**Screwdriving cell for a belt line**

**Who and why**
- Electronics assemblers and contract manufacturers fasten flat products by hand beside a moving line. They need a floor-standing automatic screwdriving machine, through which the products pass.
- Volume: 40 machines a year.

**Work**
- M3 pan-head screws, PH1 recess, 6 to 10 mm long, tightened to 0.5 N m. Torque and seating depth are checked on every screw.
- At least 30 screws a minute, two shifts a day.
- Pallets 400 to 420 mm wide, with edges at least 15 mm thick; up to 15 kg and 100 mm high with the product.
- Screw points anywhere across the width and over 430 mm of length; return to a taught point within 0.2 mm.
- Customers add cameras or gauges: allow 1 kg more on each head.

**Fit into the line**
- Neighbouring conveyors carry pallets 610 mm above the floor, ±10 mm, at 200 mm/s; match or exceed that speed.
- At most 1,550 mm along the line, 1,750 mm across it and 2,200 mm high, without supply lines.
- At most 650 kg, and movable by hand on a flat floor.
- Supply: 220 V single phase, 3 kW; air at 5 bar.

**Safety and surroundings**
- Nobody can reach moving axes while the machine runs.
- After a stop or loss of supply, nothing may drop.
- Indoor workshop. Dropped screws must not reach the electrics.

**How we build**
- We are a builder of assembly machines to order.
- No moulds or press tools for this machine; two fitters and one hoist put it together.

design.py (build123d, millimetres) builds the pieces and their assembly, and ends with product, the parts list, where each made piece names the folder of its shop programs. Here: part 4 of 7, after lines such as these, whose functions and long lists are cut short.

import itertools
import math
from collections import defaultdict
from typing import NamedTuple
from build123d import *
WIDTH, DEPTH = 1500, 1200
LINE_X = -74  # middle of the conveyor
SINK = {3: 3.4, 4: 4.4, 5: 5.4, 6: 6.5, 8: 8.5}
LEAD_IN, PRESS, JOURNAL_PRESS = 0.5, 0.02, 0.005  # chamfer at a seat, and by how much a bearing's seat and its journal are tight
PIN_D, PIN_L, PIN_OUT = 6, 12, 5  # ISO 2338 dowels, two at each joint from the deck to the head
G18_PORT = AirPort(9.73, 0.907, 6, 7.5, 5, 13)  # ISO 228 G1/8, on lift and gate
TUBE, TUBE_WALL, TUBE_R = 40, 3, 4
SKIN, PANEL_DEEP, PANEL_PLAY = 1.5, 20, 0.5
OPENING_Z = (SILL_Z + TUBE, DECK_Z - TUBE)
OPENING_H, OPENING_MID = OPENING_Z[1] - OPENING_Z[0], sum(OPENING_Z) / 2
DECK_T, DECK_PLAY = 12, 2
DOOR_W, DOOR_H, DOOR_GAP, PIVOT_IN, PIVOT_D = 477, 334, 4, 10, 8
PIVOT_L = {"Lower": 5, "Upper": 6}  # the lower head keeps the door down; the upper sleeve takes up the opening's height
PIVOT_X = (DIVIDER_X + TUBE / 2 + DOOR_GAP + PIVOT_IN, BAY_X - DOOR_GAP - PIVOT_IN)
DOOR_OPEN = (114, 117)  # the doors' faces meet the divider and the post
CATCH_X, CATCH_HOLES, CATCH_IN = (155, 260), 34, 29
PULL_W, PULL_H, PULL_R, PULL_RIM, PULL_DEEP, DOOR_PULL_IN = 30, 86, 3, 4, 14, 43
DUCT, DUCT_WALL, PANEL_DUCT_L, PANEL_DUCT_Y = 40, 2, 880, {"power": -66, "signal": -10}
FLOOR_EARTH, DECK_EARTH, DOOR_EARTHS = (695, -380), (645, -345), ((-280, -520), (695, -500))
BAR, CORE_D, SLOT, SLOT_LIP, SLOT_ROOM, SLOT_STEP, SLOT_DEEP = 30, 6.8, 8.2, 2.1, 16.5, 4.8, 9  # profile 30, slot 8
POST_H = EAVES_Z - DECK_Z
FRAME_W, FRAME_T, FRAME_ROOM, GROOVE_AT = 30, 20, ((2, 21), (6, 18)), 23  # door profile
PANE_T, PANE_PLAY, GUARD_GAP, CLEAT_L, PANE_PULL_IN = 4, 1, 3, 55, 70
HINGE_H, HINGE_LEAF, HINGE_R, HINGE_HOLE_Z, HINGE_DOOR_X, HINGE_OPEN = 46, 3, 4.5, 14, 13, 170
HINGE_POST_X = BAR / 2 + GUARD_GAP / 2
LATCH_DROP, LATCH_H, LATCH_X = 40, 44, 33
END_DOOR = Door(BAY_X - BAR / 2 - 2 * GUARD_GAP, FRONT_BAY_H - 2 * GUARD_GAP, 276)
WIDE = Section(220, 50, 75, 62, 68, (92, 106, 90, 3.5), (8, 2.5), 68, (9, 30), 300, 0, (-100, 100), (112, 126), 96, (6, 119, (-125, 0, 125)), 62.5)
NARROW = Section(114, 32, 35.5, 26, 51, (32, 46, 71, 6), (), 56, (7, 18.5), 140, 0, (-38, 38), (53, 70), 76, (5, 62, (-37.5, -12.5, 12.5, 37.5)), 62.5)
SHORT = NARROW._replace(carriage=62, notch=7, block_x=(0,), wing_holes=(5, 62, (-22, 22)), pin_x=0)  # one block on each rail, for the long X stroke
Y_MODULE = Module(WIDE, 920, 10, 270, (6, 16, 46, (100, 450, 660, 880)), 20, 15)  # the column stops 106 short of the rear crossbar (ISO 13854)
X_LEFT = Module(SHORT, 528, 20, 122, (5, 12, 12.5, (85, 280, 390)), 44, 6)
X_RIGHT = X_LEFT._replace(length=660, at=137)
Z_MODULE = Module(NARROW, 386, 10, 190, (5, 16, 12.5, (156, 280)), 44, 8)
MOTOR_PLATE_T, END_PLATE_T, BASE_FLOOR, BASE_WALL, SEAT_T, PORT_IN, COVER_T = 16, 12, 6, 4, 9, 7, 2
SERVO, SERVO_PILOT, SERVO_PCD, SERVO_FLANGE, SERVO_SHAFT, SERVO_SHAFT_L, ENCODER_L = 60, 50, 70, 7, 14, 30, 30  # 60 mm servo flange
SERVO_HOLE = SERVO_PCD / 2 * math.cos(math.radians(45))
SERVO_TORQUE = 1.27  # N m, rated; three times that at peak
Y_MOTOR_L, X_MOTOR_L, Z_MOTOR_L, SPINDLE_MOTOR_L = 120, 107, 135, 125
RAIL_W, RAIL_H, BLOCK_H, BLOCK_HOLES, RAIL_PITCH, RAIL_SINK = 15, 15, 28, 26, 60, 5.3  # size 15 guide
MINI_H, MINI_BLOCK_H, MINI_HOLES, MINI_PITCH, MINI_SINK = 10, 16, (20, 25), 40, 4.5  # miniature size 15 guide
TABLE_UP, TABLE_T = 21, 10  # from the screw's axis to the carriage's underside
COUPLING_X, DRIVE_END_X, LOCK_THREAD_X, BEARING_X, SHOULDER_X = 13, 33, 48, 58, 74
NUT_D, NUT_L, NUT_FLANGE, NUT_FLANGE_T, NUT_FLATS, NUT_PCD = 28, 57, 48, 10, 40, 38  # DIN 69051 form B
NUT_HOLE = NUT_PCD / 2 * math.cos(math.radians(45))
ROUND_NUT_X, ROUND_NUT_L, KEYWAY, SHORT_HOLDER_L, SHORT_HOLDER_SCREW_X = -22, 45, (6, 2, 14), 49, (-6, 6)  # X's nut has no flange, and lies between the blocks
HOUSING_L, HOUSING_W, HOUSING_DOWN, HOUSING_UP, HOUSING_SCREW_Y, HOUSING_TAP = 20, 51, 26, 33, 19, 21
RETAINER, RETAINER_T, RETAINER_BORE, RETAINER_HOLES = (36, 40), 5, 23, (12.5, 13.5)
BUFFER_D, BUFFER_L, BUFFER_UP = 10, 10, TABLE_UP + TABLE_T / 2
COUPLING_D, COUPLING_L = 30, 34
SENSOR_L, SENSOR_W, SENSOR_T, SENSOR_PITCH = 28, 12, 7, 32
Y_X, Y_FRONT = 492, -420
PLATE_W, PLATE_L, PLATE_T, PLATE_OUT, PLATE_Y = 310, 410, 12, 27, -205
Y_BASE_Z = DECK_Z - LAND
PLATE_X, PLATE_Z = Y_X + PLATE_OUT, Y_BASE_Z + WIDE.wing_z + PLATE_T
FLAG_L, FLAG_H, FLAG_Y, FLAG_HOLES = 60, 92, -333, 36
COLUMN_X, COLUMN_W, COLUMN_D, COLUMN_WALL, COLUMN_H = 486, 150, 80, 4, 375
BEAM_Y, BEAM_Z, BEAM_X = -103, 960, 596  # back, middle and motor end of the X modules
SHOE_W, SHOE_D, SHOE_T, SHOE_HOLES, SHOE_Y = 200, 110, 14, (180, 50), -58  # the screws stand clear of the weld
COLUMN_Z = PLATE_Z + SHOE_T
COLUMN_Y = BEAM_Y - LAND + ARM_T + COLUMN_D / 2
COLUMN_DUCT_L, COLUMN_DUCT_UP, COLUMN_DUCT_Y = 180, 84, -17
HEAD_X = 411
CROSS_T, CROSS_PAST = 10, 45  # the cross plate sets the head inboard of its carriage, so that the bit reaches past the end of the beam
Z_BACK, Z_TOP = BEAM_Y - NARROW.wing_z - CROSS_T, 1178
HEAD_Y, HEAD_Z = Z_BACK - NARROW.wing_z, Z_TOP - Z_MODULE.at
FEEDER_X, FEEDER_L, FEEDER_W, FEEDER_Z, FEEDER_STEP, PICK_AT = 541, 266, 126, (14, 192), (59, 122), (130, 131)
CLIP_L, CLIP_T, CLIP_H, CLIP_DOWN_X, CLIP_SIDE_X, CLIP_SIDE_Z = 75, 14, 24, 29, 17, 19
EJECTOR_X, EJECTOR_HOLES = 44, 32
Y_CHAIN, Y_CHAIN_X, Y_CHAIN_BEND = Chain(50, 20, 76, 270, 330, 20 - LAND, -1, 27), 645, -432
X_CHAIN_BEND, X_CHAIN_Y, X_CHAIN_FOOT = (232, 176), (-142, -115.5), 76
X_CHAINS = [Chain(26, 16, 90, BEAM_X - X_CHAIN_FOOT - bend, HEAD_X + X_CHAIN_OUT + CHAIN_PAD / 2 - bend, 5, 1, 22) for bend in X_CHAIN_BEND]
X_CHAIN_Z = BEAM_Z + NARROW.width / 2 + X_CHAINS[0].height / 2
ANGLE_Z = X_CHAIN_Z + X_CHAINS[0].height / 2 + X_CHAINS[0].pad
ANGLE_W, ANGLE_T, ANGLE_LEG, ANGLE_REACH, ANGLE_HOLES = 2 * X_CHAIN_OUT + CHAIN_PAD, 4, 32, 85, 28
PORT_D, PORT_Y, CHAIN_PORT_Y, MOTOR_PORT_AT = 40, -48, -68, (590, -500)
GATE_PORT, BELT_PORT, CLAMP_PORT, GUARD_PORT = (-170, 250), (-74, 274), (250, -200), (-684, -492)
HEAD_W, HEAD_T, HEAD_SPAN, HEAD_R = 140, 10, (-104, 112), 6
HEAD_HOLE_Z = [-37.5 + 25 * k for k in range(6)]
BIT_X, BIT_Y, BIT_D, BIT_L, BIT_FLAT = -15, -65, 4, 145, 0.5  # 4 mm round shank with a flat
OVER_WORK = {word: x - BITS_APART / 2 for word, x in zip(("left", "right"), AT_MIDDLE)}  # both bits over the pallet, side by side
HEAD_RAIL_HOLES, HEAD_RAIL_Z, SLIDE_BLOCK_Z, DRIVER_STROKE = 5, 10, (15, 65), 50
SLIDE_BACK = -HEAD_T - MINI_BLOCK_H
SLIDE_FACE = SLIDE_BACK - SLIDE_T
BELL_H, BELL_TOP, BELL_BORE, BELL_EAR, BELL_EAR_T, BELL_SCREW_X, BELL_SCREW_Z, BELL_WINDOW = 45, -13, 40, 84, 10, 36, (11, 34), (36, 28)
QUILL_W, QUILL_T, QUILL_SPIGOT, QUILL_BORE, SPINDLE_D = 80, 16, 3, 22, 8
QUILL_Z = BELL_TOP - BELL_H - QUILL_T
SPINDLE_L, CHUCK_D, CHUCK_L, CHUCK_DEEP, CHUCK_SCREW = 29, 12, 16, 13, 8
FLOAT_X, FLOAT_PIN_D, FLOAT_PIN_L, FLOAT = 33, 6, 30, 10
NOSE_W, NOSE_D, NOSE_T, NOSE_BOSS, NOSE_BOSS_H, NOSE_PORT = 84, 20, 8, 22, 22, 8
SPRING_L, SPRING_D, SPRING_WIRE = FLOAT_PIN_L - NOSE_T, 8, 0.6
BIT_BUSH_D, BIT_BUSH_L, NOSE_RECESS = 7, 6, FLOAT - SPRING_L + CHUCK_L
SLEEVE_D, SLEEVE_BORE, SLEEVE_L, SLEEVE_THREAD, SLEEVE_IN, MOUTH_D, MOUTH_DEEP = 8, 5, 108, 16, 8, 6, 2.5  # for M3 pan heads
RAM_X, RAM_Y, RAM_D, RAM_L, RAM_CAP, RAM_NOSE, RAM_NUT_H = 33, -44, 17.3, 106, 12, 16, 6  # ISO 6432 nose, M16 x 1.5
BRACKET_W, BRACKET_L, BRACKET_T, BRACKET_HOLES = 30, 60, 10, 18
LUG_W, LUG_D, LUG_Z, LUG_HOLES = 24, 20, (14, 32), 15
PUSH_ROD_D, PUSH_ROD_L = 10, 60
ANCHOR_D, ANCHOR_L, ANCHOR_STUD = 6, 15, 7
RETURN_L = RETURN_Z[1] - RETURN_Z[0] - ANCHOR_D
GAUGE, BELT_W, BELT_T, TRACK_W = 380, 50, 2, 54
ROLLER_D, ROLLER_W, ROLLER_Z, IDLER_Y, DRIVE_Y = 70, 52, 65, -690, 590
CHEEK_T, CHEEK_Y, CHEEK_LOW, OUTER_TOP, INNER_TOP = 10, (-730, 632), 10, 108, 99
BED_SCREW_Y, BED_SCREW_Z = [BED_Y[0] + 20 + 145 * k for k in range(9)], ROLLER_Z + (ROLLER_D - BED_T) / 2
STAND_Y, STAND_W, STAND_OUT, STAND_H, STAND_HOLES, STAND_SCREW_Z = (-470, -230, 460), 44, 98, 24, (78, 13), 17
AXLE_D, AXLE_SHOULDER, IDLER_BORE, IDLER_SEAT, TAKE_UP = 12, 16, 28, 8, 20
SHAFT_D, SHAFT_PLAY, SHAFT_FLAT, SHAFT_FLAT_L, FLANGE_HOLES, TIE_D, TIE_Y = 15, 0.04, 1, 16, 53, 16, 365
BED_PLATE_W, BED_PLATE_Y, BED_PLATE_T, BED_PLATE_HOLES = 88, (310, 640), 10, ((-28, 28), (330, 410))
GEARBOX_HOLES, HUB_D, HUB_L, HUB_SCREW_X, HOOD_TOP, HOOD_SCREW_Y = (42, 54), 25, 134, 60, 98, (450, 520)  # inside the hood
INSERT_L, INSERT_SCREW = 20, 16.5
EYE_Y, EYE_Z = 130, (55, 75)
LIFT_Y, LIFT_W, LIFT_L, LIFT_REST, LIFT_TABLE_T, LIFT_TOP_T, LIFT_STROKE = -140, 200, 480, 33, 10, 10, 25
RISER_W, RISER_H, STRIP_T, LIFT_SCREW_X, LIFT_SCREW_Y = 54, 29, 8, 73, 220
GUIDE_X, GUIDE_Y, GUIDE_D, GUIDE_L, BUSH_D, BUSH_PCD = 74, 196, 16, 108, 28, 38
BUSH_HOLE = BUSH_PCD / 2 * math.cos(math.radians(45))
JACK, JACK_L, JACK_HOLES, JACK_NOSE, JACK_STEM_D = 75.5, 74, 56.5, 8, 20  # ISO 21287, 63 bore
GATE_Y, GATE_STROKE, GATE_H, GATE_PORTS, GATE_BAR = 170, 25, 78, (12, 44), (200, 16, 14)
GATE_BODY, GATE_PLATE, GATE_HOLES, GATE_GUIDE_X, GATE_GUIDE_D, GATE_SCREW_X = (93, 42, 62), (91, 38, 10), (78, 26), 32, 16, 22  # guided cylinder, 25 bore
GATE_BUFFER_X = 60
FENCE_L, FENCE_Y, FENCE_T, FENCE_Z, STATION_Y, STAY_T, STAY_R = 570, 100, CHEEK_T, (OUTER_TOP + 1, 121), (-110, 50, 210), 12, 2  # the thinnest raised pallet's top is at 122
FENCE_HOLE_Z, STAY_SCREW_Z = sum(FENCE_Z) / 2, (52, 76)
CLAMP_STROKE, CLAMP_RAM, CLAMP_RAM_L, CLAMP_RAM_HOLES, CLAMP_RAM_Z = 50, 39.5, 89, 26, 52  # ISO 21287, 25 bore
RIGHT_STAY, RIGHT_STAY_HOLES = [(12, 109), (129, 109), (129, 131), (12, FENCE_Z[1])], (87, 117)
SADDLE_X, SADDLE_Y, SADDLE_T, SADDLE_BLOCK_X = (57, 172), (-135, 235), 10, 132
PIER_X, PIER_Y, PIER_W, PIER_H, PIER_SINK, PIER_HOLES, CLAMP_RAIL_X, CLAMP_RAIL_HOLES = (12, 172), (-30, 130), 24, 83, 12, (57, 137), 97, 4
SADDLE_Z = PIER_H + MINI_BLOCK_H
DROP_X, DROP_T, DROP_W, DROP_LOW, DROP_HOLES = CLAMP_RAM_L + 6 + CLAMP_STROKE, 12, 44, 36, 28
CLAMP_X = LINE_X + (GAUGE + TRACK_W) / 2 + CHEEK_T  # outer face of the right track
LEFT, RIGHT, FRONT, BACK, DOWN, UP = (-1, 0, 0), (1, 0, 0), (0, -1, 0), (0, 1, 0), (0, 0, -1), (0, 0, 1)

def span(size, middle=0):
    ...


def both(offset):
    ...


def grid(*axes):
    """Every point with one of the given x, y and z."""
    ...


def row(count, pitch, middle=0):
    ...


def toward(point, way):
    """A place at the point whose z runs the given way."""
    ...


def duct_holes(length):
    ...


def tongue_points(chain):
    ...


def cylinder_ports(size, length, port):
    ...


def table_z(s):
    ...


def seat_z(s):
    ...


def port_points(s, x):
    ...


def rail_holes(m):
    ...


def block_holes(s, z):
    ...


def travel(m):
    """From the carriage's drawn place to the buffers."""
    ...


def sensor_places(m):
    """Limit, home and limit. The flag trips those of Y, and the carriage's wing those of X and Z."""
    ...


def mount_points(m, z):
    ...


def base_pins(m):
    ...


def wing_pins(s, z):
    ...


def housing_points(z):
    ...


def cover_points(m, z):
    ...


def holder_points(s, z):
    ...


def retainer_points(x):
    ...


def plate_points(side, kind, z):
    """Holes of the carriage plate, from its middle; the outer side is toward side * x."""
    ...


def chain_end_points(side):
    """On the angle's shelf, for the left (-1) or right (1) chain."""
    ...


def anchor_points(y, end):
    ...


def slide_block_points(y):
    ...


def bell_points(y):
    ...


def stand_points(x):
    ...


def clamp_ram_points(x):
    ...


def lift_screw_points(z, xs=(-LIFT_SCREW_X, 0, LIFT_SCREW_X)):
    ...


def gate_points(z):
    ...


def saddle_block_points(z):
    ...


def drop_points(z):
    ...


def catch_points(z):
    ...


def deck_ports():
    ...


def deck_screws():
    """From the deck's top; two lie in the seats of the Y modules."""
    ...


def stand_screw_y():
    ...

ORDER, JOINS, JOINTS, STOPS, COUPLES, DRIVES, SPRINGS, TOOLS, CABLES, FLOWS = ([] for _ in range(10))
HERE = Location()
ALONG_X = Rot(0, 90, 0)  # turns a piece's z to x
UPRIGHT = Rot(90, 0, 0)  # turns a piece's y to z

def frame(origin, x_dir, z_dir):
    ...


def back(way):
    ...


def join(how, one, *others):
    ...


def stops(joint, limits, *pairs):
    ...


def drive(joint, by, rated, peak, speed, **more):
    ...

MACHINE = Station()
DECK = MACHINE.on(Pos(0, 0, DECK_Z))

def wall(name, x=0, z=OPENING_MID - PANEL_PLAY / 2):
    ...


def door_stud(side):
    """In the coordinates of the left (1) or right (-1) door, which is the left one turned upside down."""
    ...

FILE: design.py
def build_cabinet_doors(jambs):
    head = MACHINE.on(Pos(0, (TUBE - DEPTH) / 2, OPENING_Z[1]))
    catches = head.fit("Door catch", [Pos(x, CATCH_IN - TUBE / 2, 0) for x in CATCH_X], DOWN, 20)
    head.buttons(4, 12, catch_points(-3), UP)
    for k, side in enumerate((1, -1)):
        name, x, y = ("left", "right")[k] + " cabinet door", PIVOT_X[k], PIVOT_IN - DEPTH / 2
        MACHINE.fit("Door washer", Pos(x, y, OPENING_Z[0]), UP, 10)
        door = wall("front", x + side * (DOOR_W / 2 - PIVOT_IN), OPENING_MID).on(Rot(0, 0, 180 * k), name)
        skin = door.aside()
        leaf = skin.fit("Cabinet door", HERE, DOWN, 40)
        stud = skin.on(door_stud(side))
        join("weld", stud.fit("Earth stud", HERE, UP, 20), leaf)
        stud.fit("Earth terminal", Pos(0, 0, 1), UP, 10)
        stud.fit("Nut M4", Pos(0, 0, 1.8), UP, 10)
        door.bring(skin, DOWN, 40)
        join("snap", door.fit("Door pull", Pos(DOOR_W / 2 - DOOR_PULL_IN, 0, 0), DOWN, 20), leaf)
        for (end, length), z, way in zip(PIVOT_L.items(), OPENING_Z, (UP, DOWN)):
            pivot = MACHINE.aside(toward((x, y, z), way))
            pivot.fit(f"{end} pivot sleeve", HERE, UP, 10)
            pivot.buttons(5, 16, [(0, 0, length)], DOWN)
            MACHINE.bring(pivot, way, 30, [(0, 70, 0), (side * 70, 0, 0)] if way == DOWN else ())
        MACHINE.on(body=name).joint(name, "hinge", "frame", (x, y, OPENING_MID), (0, 0, -side), [0, DOOR_OPEN[k]], holds_by=[catches[k], leaf])
        stops(name, (0, DOOR_OPEN[k]), (leaf, catches[k]), (leaf, jambs[k]))


def build_deck_and_lift():
    deck = DECK.aside()
    deck.fit("Deck", Pos(0, 0, -DECK_T), UP, 20)
    deck.earth_studs(frame((*DECK_EARTH, -DECK_T), LEFT, DOWN))
    lift = deck.on(Pos(LINE_X, LIFT_Y, 0))
    jack = Pos(0, 0, -DECK_T - JACK_L)
    ram = lift.add("Lift cylinder", jack) + lift.on(body="lift").add("Lift piston", jack)
    lift.put(ram + lift.add("Lift sensor", jack * Pos(-JACK / 3, -JACK / 2, JACK_L / 2)), DOWN, 30)
    lift.screws(8, 25, grid(span(JACK_HOLES), span(JACK_HOLES), 0), DOWN)
    for piece, port in zip(("Check valve", "Large speed controller"), cylinder_ports(JACK, JACK_L, G18_PORT)):
        lift.on(jack).fit(piece, frame(port, RIGHT, FRONT), FRONT, 15)
    gate = deck.on(Pos(LINE_X, GATE_Y, 0))
    stopper = gate.add("Gate cylinder") + gate.on(body="gate").add("Gate piston")
    gate.put(stopper + gate.add("Gate sensor", Pos(GATE_GUIDE_X / 2, GATE_BODY[1] / 2, GATE_BODY[2] / 2) * Rot(0, 0, 180)), UP, 20)
    gate.screws(6, 20, gate_points(-DECK_T), UP)
    for piece, z in zip(("Check valve", "Large speed controller"), GATE_PORTS):
        gate.fit(piece, frame((0, GATE_BODY[1] / 2, z), LEFT, BACK), BACK, 15)
    DECK.bring(deck, UP, 120)
    DECK.screws(6, 25, deck_screws(), DOWN, "Countersunk screw")
    for x, y in deck_ports():
        DECK.fit("Loom grommet" if y == CHAIN_PORT_Y else "Grommet 40", Pos(x, y, -DECK_T), UP, 30)
    DECK.fit("Grommet 24", Pos(*GUARD_PORT, -DECK_T), UP, 30)

    lift = DECK.on(Pos(LINE_X, LIFT_Y, 0))
    guides = grid(both(GUIDE_X), both(GUIDE_Y))
    lift.fit("Ball bush", [Pos(x, y, 0) for x, y in guides], UP, 40)
    lift.screws(4, 10, [(x + dx, y + dy, 2) for x, y in guides for dx, dy in grid(both(BUSH_HOLE), both(BUSH_HOLE))], DOWN)
    lift.fit("Lift buffer", [Pos(0, y, 0) for y in both(GUIDE_Y)], UP, 20)
    up, top = lift.on(body="lift"), LIFT_REST + LIFT_TABLE_T
    up.fit("Lift stem", Pos(0, 0, JACK_NOSE - DECK_T), UP, 30)
    up.fit("Guide rod", [Pos(x, y, LIFT_REST) for x, y in guides], UP, 90)
    up.fit("Lift table", Pos(0, 0, LIFT_REST), UP, 20)
    up.screws(6, 16, [(x, y, top - SINK[6]) for x, y in guides], DOWN)
    up.screws(8, 20, [(0, 0, top)], DOWN)
    up.fit("Lift riser", [Pos(x, 0, top) for x in both(LIFT_SCREW_X)], UP, 20)
    up.fit("Lift strip", Pos(0, 0, top), UP, 40)
    up.fit("Lift pad", Pos(0, 0, top + STRIP_T), UP, 40)
    up.fit("Lift plate", Pos(0, 0, top + RISER_H), UP, 20)
    up.screws(6, 40, lift_screw_points(top + RISER_H + LIFT_TOP_T - SINK[6]), DOWN)
    up.joint("lift", "slide", "frame", (0, 0, 0), UP, [0, LIFT_STROKE])
    stops("lift", (0, LIFT_STROKE), ram, ram)
    drive("lift", ram, 1550, 1870, 50)

    bar = DECK.on(Pos(LINE_X, GATE_Y, 0), "gate")
    bar.fit("Gate bar", Pos(0, 0, GATE_H), UP, 20)
    bar.screws(4, 16, grid(both(GATE_SCREW_X), 0, GATE_H + GATE_BAR[2] - SINK[4]), DOWN)
    bar.fit("End buffer", [toward((x, -GATE_BAR[1] / 2, GATE_H + GATE_BAR[2] / 2), FRONT) for x in both(GATE_BUFFER_X)], FRONT, 12)
    bar.joint("gate", "slide", "frame", (0, 0, GATE_H), UP, [0, GATE_STROKE])
    stops("gate", (0, GATE_STROKE), stopper, stopper)
    drive("gate", stopper, 245, 295, 150)


def build_conveyor():
    line = DECK.on(Pos(LINE_X, 0, 0))
    cheek_x, inside = (TRACK_W + CHEEK_T) / 2, (GAUGE - TRACK_W) / 2 - CHEEK_T
    axle = line.on(Pos(0, DRIVE_Y, ROLLER_Z))
    turning = axle.on(body="conveyor")
    shelf = line.aside()
    shelf.fit("Motor shelf", HERE, UP, 20)
    motor = axle.add("Gear motor") + turning.add("Gear motor hub")
    shelf.put(motor, UP, 20)
    shelf.screws(5, 12, grid(span(GEARBOX_HOLES[0]), span(GEARBOX_HOLES[1], DRIVE_Y), SINK[5]), UP)
    line.bring(shelf, UP, 20)
    line.screws(6, 20, grid(*BED_PLATE_HOLES, BED_PLATE_T), DOWN)
    line.fit("Motor hood", Pos(0, sum(BED_PLATE_Y) / 2, HOOD_TOP) * Rot(0, 180, 0), UP, 110)
    for side in (-1, 1):
        line.buttons(3, 8, grid(side * (BED_PLATE_W / 2 + SKIN), HOOD_SCREW_Y, BED_PLATE_T / 2), (-side, 0, 0))
    for side in (-1, 1):
        out, track = (side, 0, 0), line.on(Pos(side * GAUGE / 2, 0, 0))
        track.fit("Track stand", [Pos(0, y, 0) * Rot(0, 0, 90 - 90 * side) for y in STAND_Y], UP, 20)
        track.screws(6, 20, grid(side * STAND_HOLES[0], stand_screw_y(), CHEEK_LOW), DOWN)
        rail = track.aside()
        rail.fit("Inner cheek", Pos(-side * cheek_x, 0, 0), UP, 20)
        rail.fit("Slider bed", Pos(0, 0, BED_SCREW_Z), out, 20)
        face = -side * (cheek_x + CHEEK_T / 2)
        rail.screws(5, 20, grid(face, BED_SCREW_Y, BED_SCREW_Z), out)
        unit = (face, DRIVE_Y, ROLLER_Z)
        rail.put(rail.add("Flange bearing", frame(unit, BACK, back(out))) + rail.on(body="conveyor").add("Flange bearing insert", frame(unit, DOWN, back(out))), back(out), 20)
        rail.screws(6, 16, grid(face - side * 6.5, span(FLANGE_HOLES, DRIVE_Y), ROLLER_Z), out)
        if side < 0:
            rail.fit("Photo sensor", Pos(face, EYE_Y, 0), RIGHT, 20)
            rail.screws(3, 16, grid(face + 11, EYE_Y, EYE_Z), LEFT)
        track.bring(rail, UP, 110)
        track.screws(5, 20, stand_points(face), out)
        if side < 0:
            line.fit("Tie rod", Pos(0, TIE_Y, ROLLER_Z) * ALONG_X, RIGHT, 240)
    flats_up = Rot(0, -90, 0)
    turning.fit("Drive shaft", flats_up, RIGHT, 440)
    turning.fit("Set screw M4x4", [Pos(x, 0, (SHAFT_D - SHAFT_PLAY) / 2 + 4) for x in both(inside - INSERT_SCREW)], UP, 10)
    turning.fit("Set screw M6x6", [Pos(x, 0, SHAFT_D / 2 - SHAFT_FLAT + 6) for x in both(HUB_SCREW_X)], UP, 10)
    turning.joint("conveyor", "hinge", "frame", (0, 0, 0), LEFT)
    drive("conveyor", motor, 8, 12, 360)

    for side, word in ((-1, "left"), (1, "right")):
        out, track = (side, 0, 0), line.on(Pos(side * GAUGE / 2, 0, 0))
        line.screws(6, 20, [(side * (inside + CHEEK_T), TIE_Y, ROLLER_Z)], back(out))
        wheel = turning.on(Pos(side * GAUGE / 2, 0, 0) * flats_up)
        driver = wheel.fit("Drive roller", HERE, (0, 0, -side), 60)
        wheel.fit("Set screw M8x16", toward((SHAFT_D / 2 - SHAFT_FLAT + 16, 0, 0), RIGHT), RIGHT, 30)
        idler = track.aside(Pos(0, IDLER_Y, ROLLER_Z) * ALONG_X)
        loose = idler.on(body=f"{word} idler")
        roll = loose.fit("Idler roller", HERE, UP, 20)
        pin = idler.fit("Idler axle", HERE, UP, 80)
        for end in (-1, 1):
            at = Pos(0, 0, end * (ROLLER_W - IDLER_SEAT) / 2 - IDLER_SEAT / 2)
            rings = idler.add("Idler bearing inner", at) + loose.add("Idler bearing outer", at)
            idler.put(rings, (0, 0, end), 25)
            join("press", rings[0], pin)
            join("press", rings[1], roll)
        track.bring(idler, out, 80)
        loose.joint(f"{word} idler", "hinge", "frame", (0, 0, 0), DOWN)
        belt = track.fit("Belt", Pos(0, (DRIVE_Y + IDLER_Y) / 2, ROLLER_Z), out, 70)
        COUPLES.append({"follows": f"{word} idler", "drive": "conveyor", "between": [roll, driver], "belt": belt})

        rail, face = track.aside(), side * (cheek_x + CHEEK_T / 2)
        rail.fit("Outer cheek", Pos(side * cheek_x, 0, 0), UP, 20)
        if side < 0:
            rail.fit("Fixed stay", [Pos(face, y, 0) for y in STATION_Y], LEFT, 20)
            rail.screws(5, 20, grid(face + CHEEK_T, STATION_Y, STAY_SCREW_Z), LEFT)
            rail.fit("Fence", Pos(face, FENCE_Y, sum(FENCE_Z) / 2), RIGHT, 20)
            rail.screws(4, 16, grid(face + FENCE_T - SINK[4], STATION_Y, FENCE_HOLE_Z), LEFT)
        else:
            at = frame((face, STATION_Y[0], CLAMP_RAM_Z), DOWN, RIGHT)
            ram = rail.add("Clamp cylinder", at) + rail.on(body="clamp").add("Clamp piston", at * Pos(0, 0, CLAMP_STROKE))
            rail.put(ram + rail.add("Clamp sensor", at * Pos(-CLAMP_RAM / 4, -CLAMP_RAM / 2, CLAMP_RAM_L / 2)), RIGHT, 20)
            rail.screws(5, 20, clamp_ram_points(face - CHEEK_T), RIGHT)
            rail.on(at).fit("Speed controller", [frame((0, -CLAMP_RAM / 2, z), RIGHT, FRONT) for z in (6, CLAMP_RAM_L - 6)], FRONT, 15)
        track.bring(rail, out, 12, [(0, 0, 120)])
        track.screws(5, 20, grid(face, BED_SCREW_Y, BED_SCREW_Z) + stand_points(face), back(out))
        track.screws(5, 50, grid(both(cheek_x), CHEEK_Y[0], ROLLER_Z), BACK)  # they track the belt, and stretch it by 0.3%
    build_clamp(ram)


def build_clamp(ram):
    base = DECK.on(Pos(CLAMP_X, 0, 0))
    base.fit("Clamp pier", [Pos(0, y, 0) for y in PIER_Y], UP, 40)
    base.screws(6, 80, grid(PIER_HOLES, PIER_Y, PIER_H - PIER_SINK), DOWN)
    base.fit("Clamp rail", [Pos(CLAMP_RAIL_X, y, PIER_H) for y in PIER_Y], UP, 20)
    base.screws(3, 10, grid(row(CLAMP_RAIL_HOLES, MINI_PITCH, CLAMP_RAIL_X), PIER_Y, PIER_H + MINI_H - MINI_SINK), DOWN)
    slide = base.on(body="clamp")
    slide.fit("Mini block", [Pos(SADDLE_BLOCK_X, y, PIER_H) for y in PIER_Y], RIGHT, 60)
    top = slide.aside()
    top.fit("Clamp saddle", Pos(0, 0, SADDLE_Z), UP, 20)
    top.fit("Moving stay", [Pos(0, y, 0) for y in STATION_Y], UP, 20)
    top.screws(5, 20, grid(RIGHT_STAY_HOLES, STATION_Y, SADDLE_Z), UP)
    top.fit("Clamp lug", Pos(DROP_X, STATION_Y[0], 0), DOWN, 20)
    top.screws(5, 20, drop_points(SADDLE_Z + SADDLE_T), DOWN)
    top.fit("Fence", Pos(RIGHT_STAY[0][0], FENCE_Y, sum(FENCE_Z) / 2) * Rot(0, 180, 0), LEFT, 20)
    top.screws(4, 16, grid(RIGHT_STAY[0][0] - FENCE_T + SINK[4], STATION_Y, FENCE_HOLE_Z), RIGHT)
    slide.bring(top, UP, 100)
    slide.screws(3, 10, saddle_block_points(SADDLE_Z + SADDLE_T - SINK[3]), DOWN)
    slide.screws(6, 20, [(DROP_X + DROP_T, STATION_Y[0], CLAMP_RAM_Z)], LEFT)
    slide.joint("clamp", "slide", "frame", (SADDLE_BLOCK_X, STATION_Y[1], SADDLE_Z), LEFT, [0, CLAMP_STROKE])
    stops("clamp", (0, CLAMP_STROKE), ram, ram)
    drive("clamp", ram, 205, 247, 100)


def build_module(base, host, m, name, kind, motor, socket, sensor_side, speed, **more):
    """One ball-screw module, built and run in on the bench and then pinned to the host. kind names the pieces of its length, motor its servo.

    Returns the station of its carriage's face."""
    s, (thread, screw, _, _) = m.section, m.mounts
    size, end, axis = "Wide" if s is WIDE else "Narrow", m.length - END_PLATE_T, Pos(0, 0, s.screw_z)
    body = base.aside()
    slide = body.on(Pos(m.at, 0, 0), name)
    body.fit(f"{kind} base", HERE, UP, 20)
    body.fit(f"{kind} rail", [Pos(0, y, seat_z(s)) for y in both(s.rail_y)], UP, 60)
    body.screws(4, 20, grid(rail_holes(m), both(s.rail_y), seat_z(s) + RAIL_H - RAIL_SINK), DOWN)
    slide.fit("Rail block", [Pos(x, y, seat_z(s)) for x, y in grid(s.block_x, both(s.rail_y))], LEFT, m.at + max(s.block_x) + 40)

    line = body.aside(axis)
    rotor, nut = line.on(ALONG_X, f"{name} screw"), line.on(Pos(m.at + (ROUND_NUT_X if s is SHORT else NUT_FLANGE_T / 2), 0, 0), name)
    pair = rotor.add(f"{kind} ball screw") + nut.add(f"{kind} ball nut", frame((0, 0, 0), BACK, RIGHT))
    line.put(pair, UP, 20)
    nut.fit("Round nut holder" if s is SHORT else "Nut holder", HERE, RIGHT, m.length - m.at + 30)
    if s is SHORT:
        nut.fit("Bearing retainer", Pos(-RETAINER_T, 0, 0), LEFT, m.at)
        nut.screws(4, 12, retainer_points(-RETAINER_T), RIGHT)
        nut.fit("Set screw M6x6", toward((ROUND_NUT_L / 2, 0, KEYWAY[1] - NUT_D / 2 - 6), DOWN), DOWN, 10)
    else:
        nut.screws(5, 20, grid(-NUT_FLANGE_T, both(NUT_HOLE), both(NUT_HOLE)), RIGHT)
    housing = line.fit("Bearing housing", Pos(BEARING_X, 0, 0), LEFT, 60)
    line.pins([(BEARING_X + HOUSING_L / 2, 0, -HOUSING_DOWN)], DOWN, housing)
    near = line.fit("End buffer", toward((BEARING_X + HOUSING_L, 0, BUFFER_UP), RIGHT), RIGHT, 12)
    rings = rotor.add("Thrust pair inner", Pos(0, 0, BEARING_X)) + line.add("Thrust pair outer", Pos(BEARING_X, 0, 0) * ALONG_X)
    line.put(rings, LEFT, 50)
    line.fit("Bearing retainer", Pos(BEARING_X - RETAINER_T, 0, 0), LEFT, 40)
    line.screws(4, 12, retainer_points(BEARING_X - RETAINER_T), RIGHT)
    rotor.fit("Bearing lock nut", toward((0, 0, BEARING_X), DOWN), DOWN, 35)
    coupling = rotor.fit("Screw coupling", Pos(0, 0, COUPLING_X), DOWN, 20)
    body.bring(line, UP, 90)
    body.screws(6, 40 if s is WIDE else 20, housing_points(0), UP, "Countersunk screw")

    body.fit(f"{size} end plate", Pos(end, 0, 0), RIGHT, 20)
    body.screws(5, 16, port_points(s, m.length - SINK[5]), LEFT, travel=24)
    rotor = body.on(axis * ALONG_X, f"{name} screw")
    rings = rotor.add("Float bearing inner", Pos(0, 0, end)) + body.add("Float bearing outer", axis * Pos(end, 0, 0) * ALONG_X)
    body.put(rings, RIGHT, 20)
    rotor.fit("Circlip", Pos(0, 0, end + 8.05), UP, 10)
    far = body.fit("End buffer", toward((end, 0, s.screw_z + BUFFER_UP), LEFT), LEFT, 12)
    body.fit(f"{size} motor plate", HERE, LEFT, 20)
    body.screws(5, 20, port_points(s, SINK[5]), RIGHT)
    at = frame((0, 0, s.screw_z), socket, RIGHT)
    servo = body.add(motor, at) + body.on(body=f"{name} screw").add(f"{motor} rotor", at)
    body.put(servo + (body.add(f"{motor} encoder", at) if s is not WIDE else []), LEFT, 40)
    body.screws(5, 16, grid(-SERVO_FLANGE, both(SERVO_HOLE), span(2 * SERVO_HOLE, s.screw_z)), RIGHT, travel=Z_MOTOR_L + 20)
    join("clamp", coupling, pair[0], servo[1])
    table = slide.fit("Short carriage" if s is SHORT else f"{size} carriage", Pos(0, 0, table_z(s)), UP, 40)
    slide.screws(4, 10, block_holes(s, table_z(s) + TABLE_T - SINK[4]), DOWN)
    slide.screws(5, 12, holder_points(s, table_z(s) + TABLE_T - SINK[5]), DOWN)
    out, wall_y = (0, sensor_side, 0), sensor_side * s.width / 2
    body.fit("Axis sensor", [frame((x, wall_y, m.sensor_z), RIGHT, out) for x in sensor_places(m)], out, 20)
    body.screws(3, 10, grid(sensor_places(m), wall_y + sensor_side * SENSOR_T, m.sensor_z), back(out))
    slide.pins(wing_pins(s, s.wing_z), UP, table)
    base.pins(base_pins(m), UP, host)
    if s is WIDE:  # it comes in from the outer side, clear of the conveyor
        base.bring(body, UP, PIN_OUT + 2, [(0, -30 * sensor_side, 0), (0, 0, 200)])
    else:
        base.bring(body, UP, 60)
    base.screws(thread, screw, mount_points(m, BASE_FLOOR), DOWN, travel=s.wing_z + screw)
    base.fit(f"{kind} cover", HERE, UP, 30)
    base.buttons(4, 8, cover_points(m, s.cover[2] + COVER_T), DOWN)

    limits, force = travel(m), SERVO_TORQUE * 2 * math.pi * 0.9 / (m.lead / 1000)
    slide.joint(name, "slide", base.body, (0, 0, table_z(s)), RIGHT, limits, **more)
    rotor.joint(f"{name} screw", "hinge", base.body, (0, 0, BEARING_X), UP)
    stops(name, limits, (table, near), (table, far))
    COUPLES.append({"follows": f"{name} screw", "drive": name, "ratio": -360 / m.lead, "between": pair, "unit": True})
    drive(name, servo, round(force), round(3 * force), speed, **({"brake": True} if m is Z_MODULE else {}))
    return base.on(Pos(m.at, 0, s.wing_z), name)


def build_head(carriage, word):
    head = carriage.aside()
    head.fit("Head plate", HERE, FRONT, 20)
    rail_at = lambda z: frame((BIT_X, -HEAD_T, z), UP, FRONT)
    head.fit("Head rail guide", rail_at(HEAD_RAIL_Z), FRONT, 20)
    head.screws(3, 12, grid(BIT_X, MINI_SINK - HEAD_T - MINI_H, row(HEAD_RAIL_HOLES, MINI_PITCH, HEAD_RAIL_Z)), BACK)
    slide = head.on(body=f"{word} driver")
    slide.fit("Mini block", [rail_at(z) for z in SLIDE_BLOCK_Z], UP, 120)
    head.fit("Spring anchor", [toward(p, FRONT) for p in anchor_points(-HEAD_T, 1)], FRONT, 10)
    loose = slide.aside()
    loose.fit("Driver slide", Pos(0, SLIDE_BACK, 0), FRONT, 20)
    loose.fit("Spring anchor", [toward(p, BACK) for p in anchor_points(SLIDE_BACK, 0)], BACK, 10)
    slide.bring(loose, FRONT, 30)
    slide.screws(3, 8, slide_block_points(SLIDE_FACE + SINK[3]), BACK)
    for (x, y, z), way in zip(anchor_points(-HEAD_T - MINI_BLOCK_H / 2, 0), (LEFT, RIGHT)):
        low, high = (x, y, z + ANCHOR_D / 2), (x, y, z + ANCHOR_D / 2 + RETURN_L)
        SPRINGS.append({"copy": head.fit("Return spring", Pos(*low), way, 70), "from": [slide.body, head.point(low)], "to": [head.body, head.point(high)]})

    top = HEAD_SPAN[1] + BRACKET_T
    bracket = head.aside(Pos(RAM_X, RAM_Y, top))
    bracket.fit("Cylinder bracket", Pos(0, 0, -BRACKET_T), UP, 20)
    ram = bracket.add("Driver cylinder") + bracket.on(body=slide.body).add("Driver piston")
    bracket.put(ram, UP, 50)
    bracket.fit("Cylinder nut", Pos(0, 0, -BRACKET_T - RAM_NUT_H), DOWN, 40)
    head.bring(bracket, UP, 50)
    head.screws(4, 20, grid(span(BRACKET_HOLES, RAM_X), -HEAD_T / 2, top), DOWN)
    head.fit("Speed controller", [frame((RAM_X + 9, RAM_Y, top + z), UP, RIGHT) for z in (RAM_CAP / 2, RAM_L - RAM_CAP / 2)], RIGHT, 15)
    slide.fit("Nut M6", Pos(RAM_X, RAM_Y, LUG_Z[1] + PUSH_ROD_L), DOWN, 20)
    slide.fit("Push rod", Pos(RAM_X, RAM_Y, LUG_Z[1]), DOWN, 20)
    slide.fit("Rod lug", Pos(RAM_X, RAM_Y, LUG_Z[0]), FRONT, 30)
    slide.screws(4, 25, grid(span(LUG_HOLES, RAM_X), SLIDE_FACE - LUG_D, sum(LUG_Z) / 2), BACK)
    slide.screws(6, 30, [(RAM_X, RAM_Y, LUG_Z[0])], UP)

    quill = slide.aside(Pos(BIT_X, BIT_Y, QUILL_Z))
    spindle, nose = quill.on(body=f"{word} spindle"), quill.on(Pos(0, 0, -SPRING_L), f"{word} nose")
    plate = quill.fit("Spindle plate", HERE, UP, 20)
    inner = []
    for z in (7, 0):
        rings = spindle.add("Spindle bearing inner", Pos(0, 0, z)) + quill.add("Spindle bearing outer", Pos(0, 0, z))
        quill.put(rings, DOWN, 20)
        join("press", rings[1], plate)
        inner.append(rings[0])
    shaft = spindle.fit("Spindle", HERE, DOWN, 40)
    join("press", shaft, *inner)
    bit = spindle.fit("Bit", Pos(0, 0, CHUCK_DEEP - CHUCK_L), DOWN, 20)
    spindle.fit("Set screw M3x4", toward((0, BIT_FLAT - BIT_D / 2 - 4, -CHUCK_SCREW), FRONT), FRONT, 8)
    coupling = spindle.fit("Spindle coupling", toward((0, 0, QUILL_T + 1 + COUPLING_L), DOWN), UP, 20)
    bell = BELL_TOP - QUILL_Z
    quill.fit("Coupling housing", Pos(0, 0, bell), UP, 50)
    quill.screws(4, 20, grid(both(SERVO_HOLE), both(SERVO_HOLE), SINK[4]), UP)
    at = frame((0, 0, bell), LEFT, DOWN)
    servo = quill.add("Spindle servo", at) + spindle.add("Spindle servo rotor", at)
    quill.put(servo, UP, 40)
    quill.screws(5, 16, grid(both(SERVO_HOLE), both(SERVO_HOLE), bell + SERVO_FLANGE), DOWN)
    join("clamp", coupling, shaft, servo[1])
    springs = quill.fit("Float spring", [Pos(x, 0, -SPRING_L) for x in both(FLOAT_X)], DOWN, 30)
    guide = nose.aside()
    holder = guide.fit("Nose holder", HERE, UP, 20)
    join("press", guide.fit("Bit bush", Pos(0, 0, -NOSE_RECESS - LEAD_IN - BIT_BUSH_L), UP, 20), holder)
    nose.bring(guide, DOWN, BIT_L)
    pins = quill.fit("Float pin", [toward((x, 0, 0), DOWN) for x in both(FLOAT_X)], DOWN, 45)
    mouth, low = nose.aside(), -NOSE_T - NOSE_BOSS_H
    sleeve = mouth.fit("Suction sleeve", Pos(0, 0, low + SLEEVE_IN), UP, 20)
    mouth.fit("Nut M8x1", Pos(0, 0, low - 4), UP, 20)
    nose.bring(mouth, DOWN, SLEEVE_L + 10)
    nose.fit("Elbow", frame((0, -NOSE_D / 2, -NOSE_T - NOSE_PORT), LEFT, FRONT), FRONT, 15)
    slide.bring(quill, FRONT, 40)
    slide.screws(4, 16, bell_points(SLIDE_FACE - BELL_EAR_T), BACK)
    carriage.bring(head, FRONT, 60)
    carriage.screws(5, 16, grid(both(NARROW.wing_holes[1]), SINK[5] - HEAD_T, HEAD_HOLE_Z[1:4]), BACK)

    slide.joint(f"{word} driver", "slide", carriage.body, (BIT_X, SLIDE_BACK, SLIDE_BLOCK_Z[0]), DOWN, [0, DRIVER_STROKE], after={f"{word} x": OVER_WORK[word]})
    stops(f"{word} driver", (0, DRIVER_STROKE), ram, ram)
    drive(f"{word} driver", ram, 86, 104, 200)
    spindle.joint(f"{word} spindle", "hinge", slide.body, (0, 0, 0), DOWN)
    drive(f"{word} spindle", servo, 0.64, 1.9, 18000)
    nose.joint(f"{word} nose", "slide", slide.body, (0, 0, 0), UP, [0, FLOAT])
    stops(f"{word} nose", (0, FLOAT), (holder, pins[0]), (holder, shaft))
    SPRINGS.extend({"copy": spring, "from": [slide.body, quill.point((x, 0, 0))], "to": [nose.body, nose.point((x, 0, 0))]} for spring, x in zip(springs, both(FLOAT_X)))
    FLOWS.append({"of": "air", "bar": 0.8, "in": nose.point((BIT_D / 2 + 0.25, 0, low + SLEEVE_IN - SLEEVE_L + 1)), "out": nose.point((-17, -NOSE_D / 2 - 10, -NOSE_T - NOSE_PORT))})
    TOOLS.append({"on": bit, "at": quill.point((0, 0, CHUCK_DEEP - CHUCK_L - BIT_L)), "payload_kg": 1})  # tooling on the head; the bit holds only a screw


def build_gantry(side):
    word, k = ("left", 0) if side < 0 else ("right", 1)
    out, inward, facing = (side, 0, 0), (-side, 0, 0), Rot(0, 0, 90 + 90 * side)
    y_base = MACHINE.on(frame((side * Y_X, Y_FRONT, Y_BASE_Z), BACK, UP))
    build_module(y_base, "Deck-1", Y_MODULE, f"{word} y", "Y", "Y servo", (0, -side, 0), side, 500)
    sled = MACHINE.on(body=f"{word} y")
    chain = DECK.on(frame((side * Y_CHAIN_X, Y_CHAIN_BEND, Y_CHAIN.height / 2), BACK, UP))
    chain.fit("Y chain bend", HERE, UP, 40)
    chain.buttons(4, 10, tongue_points(Y_CHAIN), DOWN)
    chain.on(body=sled.body).fit("Y chain run", HERE, UP, 40)
    plate = sled.on(Pos(side * PLATE_X, PLATE_Y, PLATE_Z))
    top = plate.aside()
    table = top.fit(f"{word.capitalize()} carriage plate", HERE, UP, 20)
    top.fit("Sensor flag", frame((-side * PLATE_W / 2, FLAG_Y - PLATE_Y, -PLATE_T / 2), (0, -side, 0), inward), inward, 10)
    top.buttons(4, 8, [(x - side * SKIN, y, z) for x, y, z in plate_points(side, "flag", -PLATE_T / 2)], out)
    plate.bring(top, UP, PIN_OUT + 0.5, [(0, -125, 0), (0, 0, 160)])
    plate.screws(6, 16, plate_points(side, "wings", -SINK[6]), DOWN)
    plate.screws(4, 16, plate_points(side, "chain", -SINK[4]), DOWN)

    feeder = sled.on(Pos(side * FEEDER_X, HEAD_Y + BIT_Y, PLATE_Z) * facing)
    feeder.put(feeder.add("Feeder") + feeder.add("Feeder track") + feeder.add("Feeder lid"), UP, 30)
    for turn in (0, 180):
        clip = feeder.on(Rot(0, 0, turn) * Pos(0, -(FEEDER_W + CLIP_T) / 2, 0))
        clip.fit("Feeder clip", HERE, FRONT, 20)
        clip.screws(4, 30, grid(both(CLIP_DOWN_X), 0, CLIP_H - SINK[4]), DOWN)
        clip.screws(3, 16, grid(both(CLIP_SIDE_X), SINK[3] - CLIP_T / 2, CLIP_SIDE_Z), BACK)

    pedestal = sled.aside(Pos(side * COLUMN_X, 0, COLUMN_Z))
    shoe = pedestal.fit("Pedestal shoe", Pos(0, SHOE_Y, -SHOE_T), UP, 20)
    column = pedestal.fit("Pedestal column", frame((0, COLUMN_Y, COLUMN_H / 2), UP, BACK), UP, 20)
    arm = pedestal.fit(f"{word.capitalize()} pedestal arm", Pos(0, COLUMN_Y - COLUMN_D / 2, 0) * UPRIGHT, FRONT, 20)
    join("weld", column, shoe, arm)
    join("weld", arm, shoe)
    plate.pins(plate_points(side, "shoe pins", 0), UP, table)
    sled.bring(pedestal, UP, 220)
    plate.screws(8, 25, plate_points(side, "shoe", SHOE_T), DOWN)
    join("press", sled.fit("Column plug", Pos(side * COLUMN_X, COLUMN_Y, COLUMN_Z + COLUMN_H), UP, 30), column)
    duct = sled.on(frame((side * (COLUMN_X + COLUMN_W / 2), COLUMN_Y + COLUMN_DUCT_Y, COLUMN_Z + COLUMN_DUCT_UP + COLUMN_DUCT_L / 2), UP, out))
    duct.fit("Column duct", HERE, UP, 20)
    duct.buttons(4, 8, grid(duct_holes(COLUMN_DUCT_L), 0, DUCT_WALL), DOWN)

    x_base = sled.on(frame((side * BEAM_X, BEAM_Y, BEAM_Z), inward, FRONT))
    face = build_module(x_base, arm, (X_LEFT, X_RIGHT)[k], f"{word} x", f"{word.capitalize()} X", "X servo", DOWN, side, 600, after={f"{word} z": -20})  # the nose rises clear of the feeder
    thread, wing_y, wing_x = SHORT.wing_holes
    cross_piece = face.fit(f"{word.capitalize()} cross plate", HERE, UP, 20)
    face.screws(thread, 16, grid(wing_x, both(wing_y), CROSS_T - SINK[thread]), DOWN)
    links = X_CHAINS[k]
    chain = sled.on(frame((side * X_CHAIN_BEND[k], X_CHAIN_Y[k], X_CHAIN_Z), out, UP))
    cross = MACHINE.on(body=f"{word} x")
    chain.fit(f"{word.capitalize()} X chain run", HERE, UP, 40)
    chain.buttons(4, 6, tongue_points(links), DOWN)
    chain.on(body=cross.body).fit(f"{word.capitalize()} X chain bend", HERE, inward, 10, [(0, 0, 100)])

    z_base = cross.on(frame((side * HEAD_X, Z_BACK, Z_TOP), DOWN, FRONT))
    build_module(z_base, cross_piece, Z_MODULE, f"{word} z", "Z", "Z servo", DOWN, -1, 400, after={f"{word} x": OVER_WORK[word]})
    angle = cross.on(Pos(side * HEAD_X, Z_BACK, ANGLE_Z))
    angle.fit("Chain angle", HERE, BACK, 80)
    angle.screws(4, 10, grid(span(ANGLE_HOLES), ANGLE_T, ANGLE_LEG - 10), FRONT)
    angle.screws(4, 10, chain_end_points(side), DOWN)
    ejector = z_base.on(frame((EJECTOR_X, -NARROW.width / 2, Z_MODULE.sensor_z - 4), RIGHT, FRONT))
    ejector.fit(f"{word.capitalize()} ejector", HERE, UP, 20)
    ejector.buttons(3, 6, grid(span(EJECTOR_HOLES), 0, 3), DOWN)
    build_head(MACHINE.on(Pos(side * HEAD_X, HEAD_Y, HEAD_Z), f"{word} z"), word)


def bar_group(parent, piece, place, length, ends=(-1, 1), nuts=()):
    """A length of profile with its slot nuts and the screws in its core."""
    group = parent.aside(place)
    name = group.fit(piece, HERE, RIGHT, 40)
    if nuts:
        group.fit("Slot nut", [frame(point, UP, face) for point, face in nuts], UP, length + 10)
    for side in ends:
        group.buttons(8, 20, [(0, 0, side * (length / 2 + SLOT_LIP))], (0, 0, -side))
    return group, name

def strips(station, profile, face, *runs):
    """Cover strips in one slot: each run is its middle, its direction and its length."""
    for point, along, length in runs:
        join("snap", station.fit(f"Slot strip {length:.0f}", frame(point, along, face), face, 10), profile)


def build_door(name, wall_station, turn, door, nuts, catch):
    w, h, kind = door.width, door.height, "End" if door is END_DOOR else "Side"
    at = Rot(0, 0, turn) * Pos(-BAR / 2 - GUARD_GAP - w / 2, 0, 0)
    post, leaf = wall_station.on(at), wall_station.aside(at, name)
    shut = leaf.aside()
    stiles = [leaf.fit(f"{kind} hinge stile", Pos(-w / 2, 0, 0) * Rot(0, 0, -90), UP, 30), shut.fit(f"{kind} door stile", Pos(w / 2, 0, 0) * Rot(0, 0, 90), UP, 30)]
    cleats = [group.fit("Corner cleat", Pos(x * w / 2, y * h / 2, 0) * Rot(0, 0, angle), (0, y, 0), CLEAT_L + 5)
              for group, x, y, angle in ((leaf, -1, -1, 0), (leaf, -1, 1, 270), (shut, 1, -1, 90), (shut, 1, 1, 180))]
    rails = leaf.fit(f"{kind} door rail", [Pos(0, -h / 2, 0), Pos(0, h / 2, 0) * Rot(0, 0, 180)], RIGHT, CLEAT_L + 5)
    pane = leaf.fit(f"{kind} pane", Pos(0, 0, (FRAME_T - PANE_T) / 2), RIGHT, w)
    leaf.bring(shut, RIGHT, CLEAT_L + 5)
    for k, cleat in enumerate(cleats):
        join("crimp", cleat, stiles[k // 2], rails[k % 2])
    join("snap", leaf.fit("Pane pull", Pos(w / 2 - PANE_PULL_IN, 0, (FRAME_T - PANE_T) / 2), DOWN, 25), pane)
    upward = -1 if turn == 0 else 1
    strike = leaf.fit("Strike", Pos(w / 2 + GUARD_GAP + BAR / 2 - LATCH_X, upward * (h / 2 + GUARD_GAP - LATCH_DROP), FRAME_T), UP, 10)
    join("glue", strike, stiles[1])  # self-adhesive
    post.bring(leaf, DOWN, 50)
    for y in both(door.hinge_z):
        pin = post.on(Pos(-(w + GUARD_GAP) / 2, y, -HINGE_R))
        swing = pin.on(body=name)
        pin.on(steps=nuts).fit("Slot nut", [frame((-HINGE_POST_X, dy, HINGE_R), BACK, DOWN) for dy in both(HINGE_HOLE_Z)], (0, upward, 0), POST_H)
        pin.put(pin.add("Hinge post leaf") + swing.add("Hinge door leaf"), DOWN, 20)
        heads = [part.buttons(5, 10, grid(x, both(HINGE_HOLE_Z), HINGE_R - HINGE_LEAF), UP)[0] for part, x in ((pin, -HINGE_POST_X), (swing, HINGE_DOOR_X))]
    swing.joint(name, "hinge", "frame", (0, 0, 0), BACK, [0, HINGE_OPEN], holds_by=[catch, strike])
    stops(name, (0, HINGE_OPEN), (strike, catch), heads)
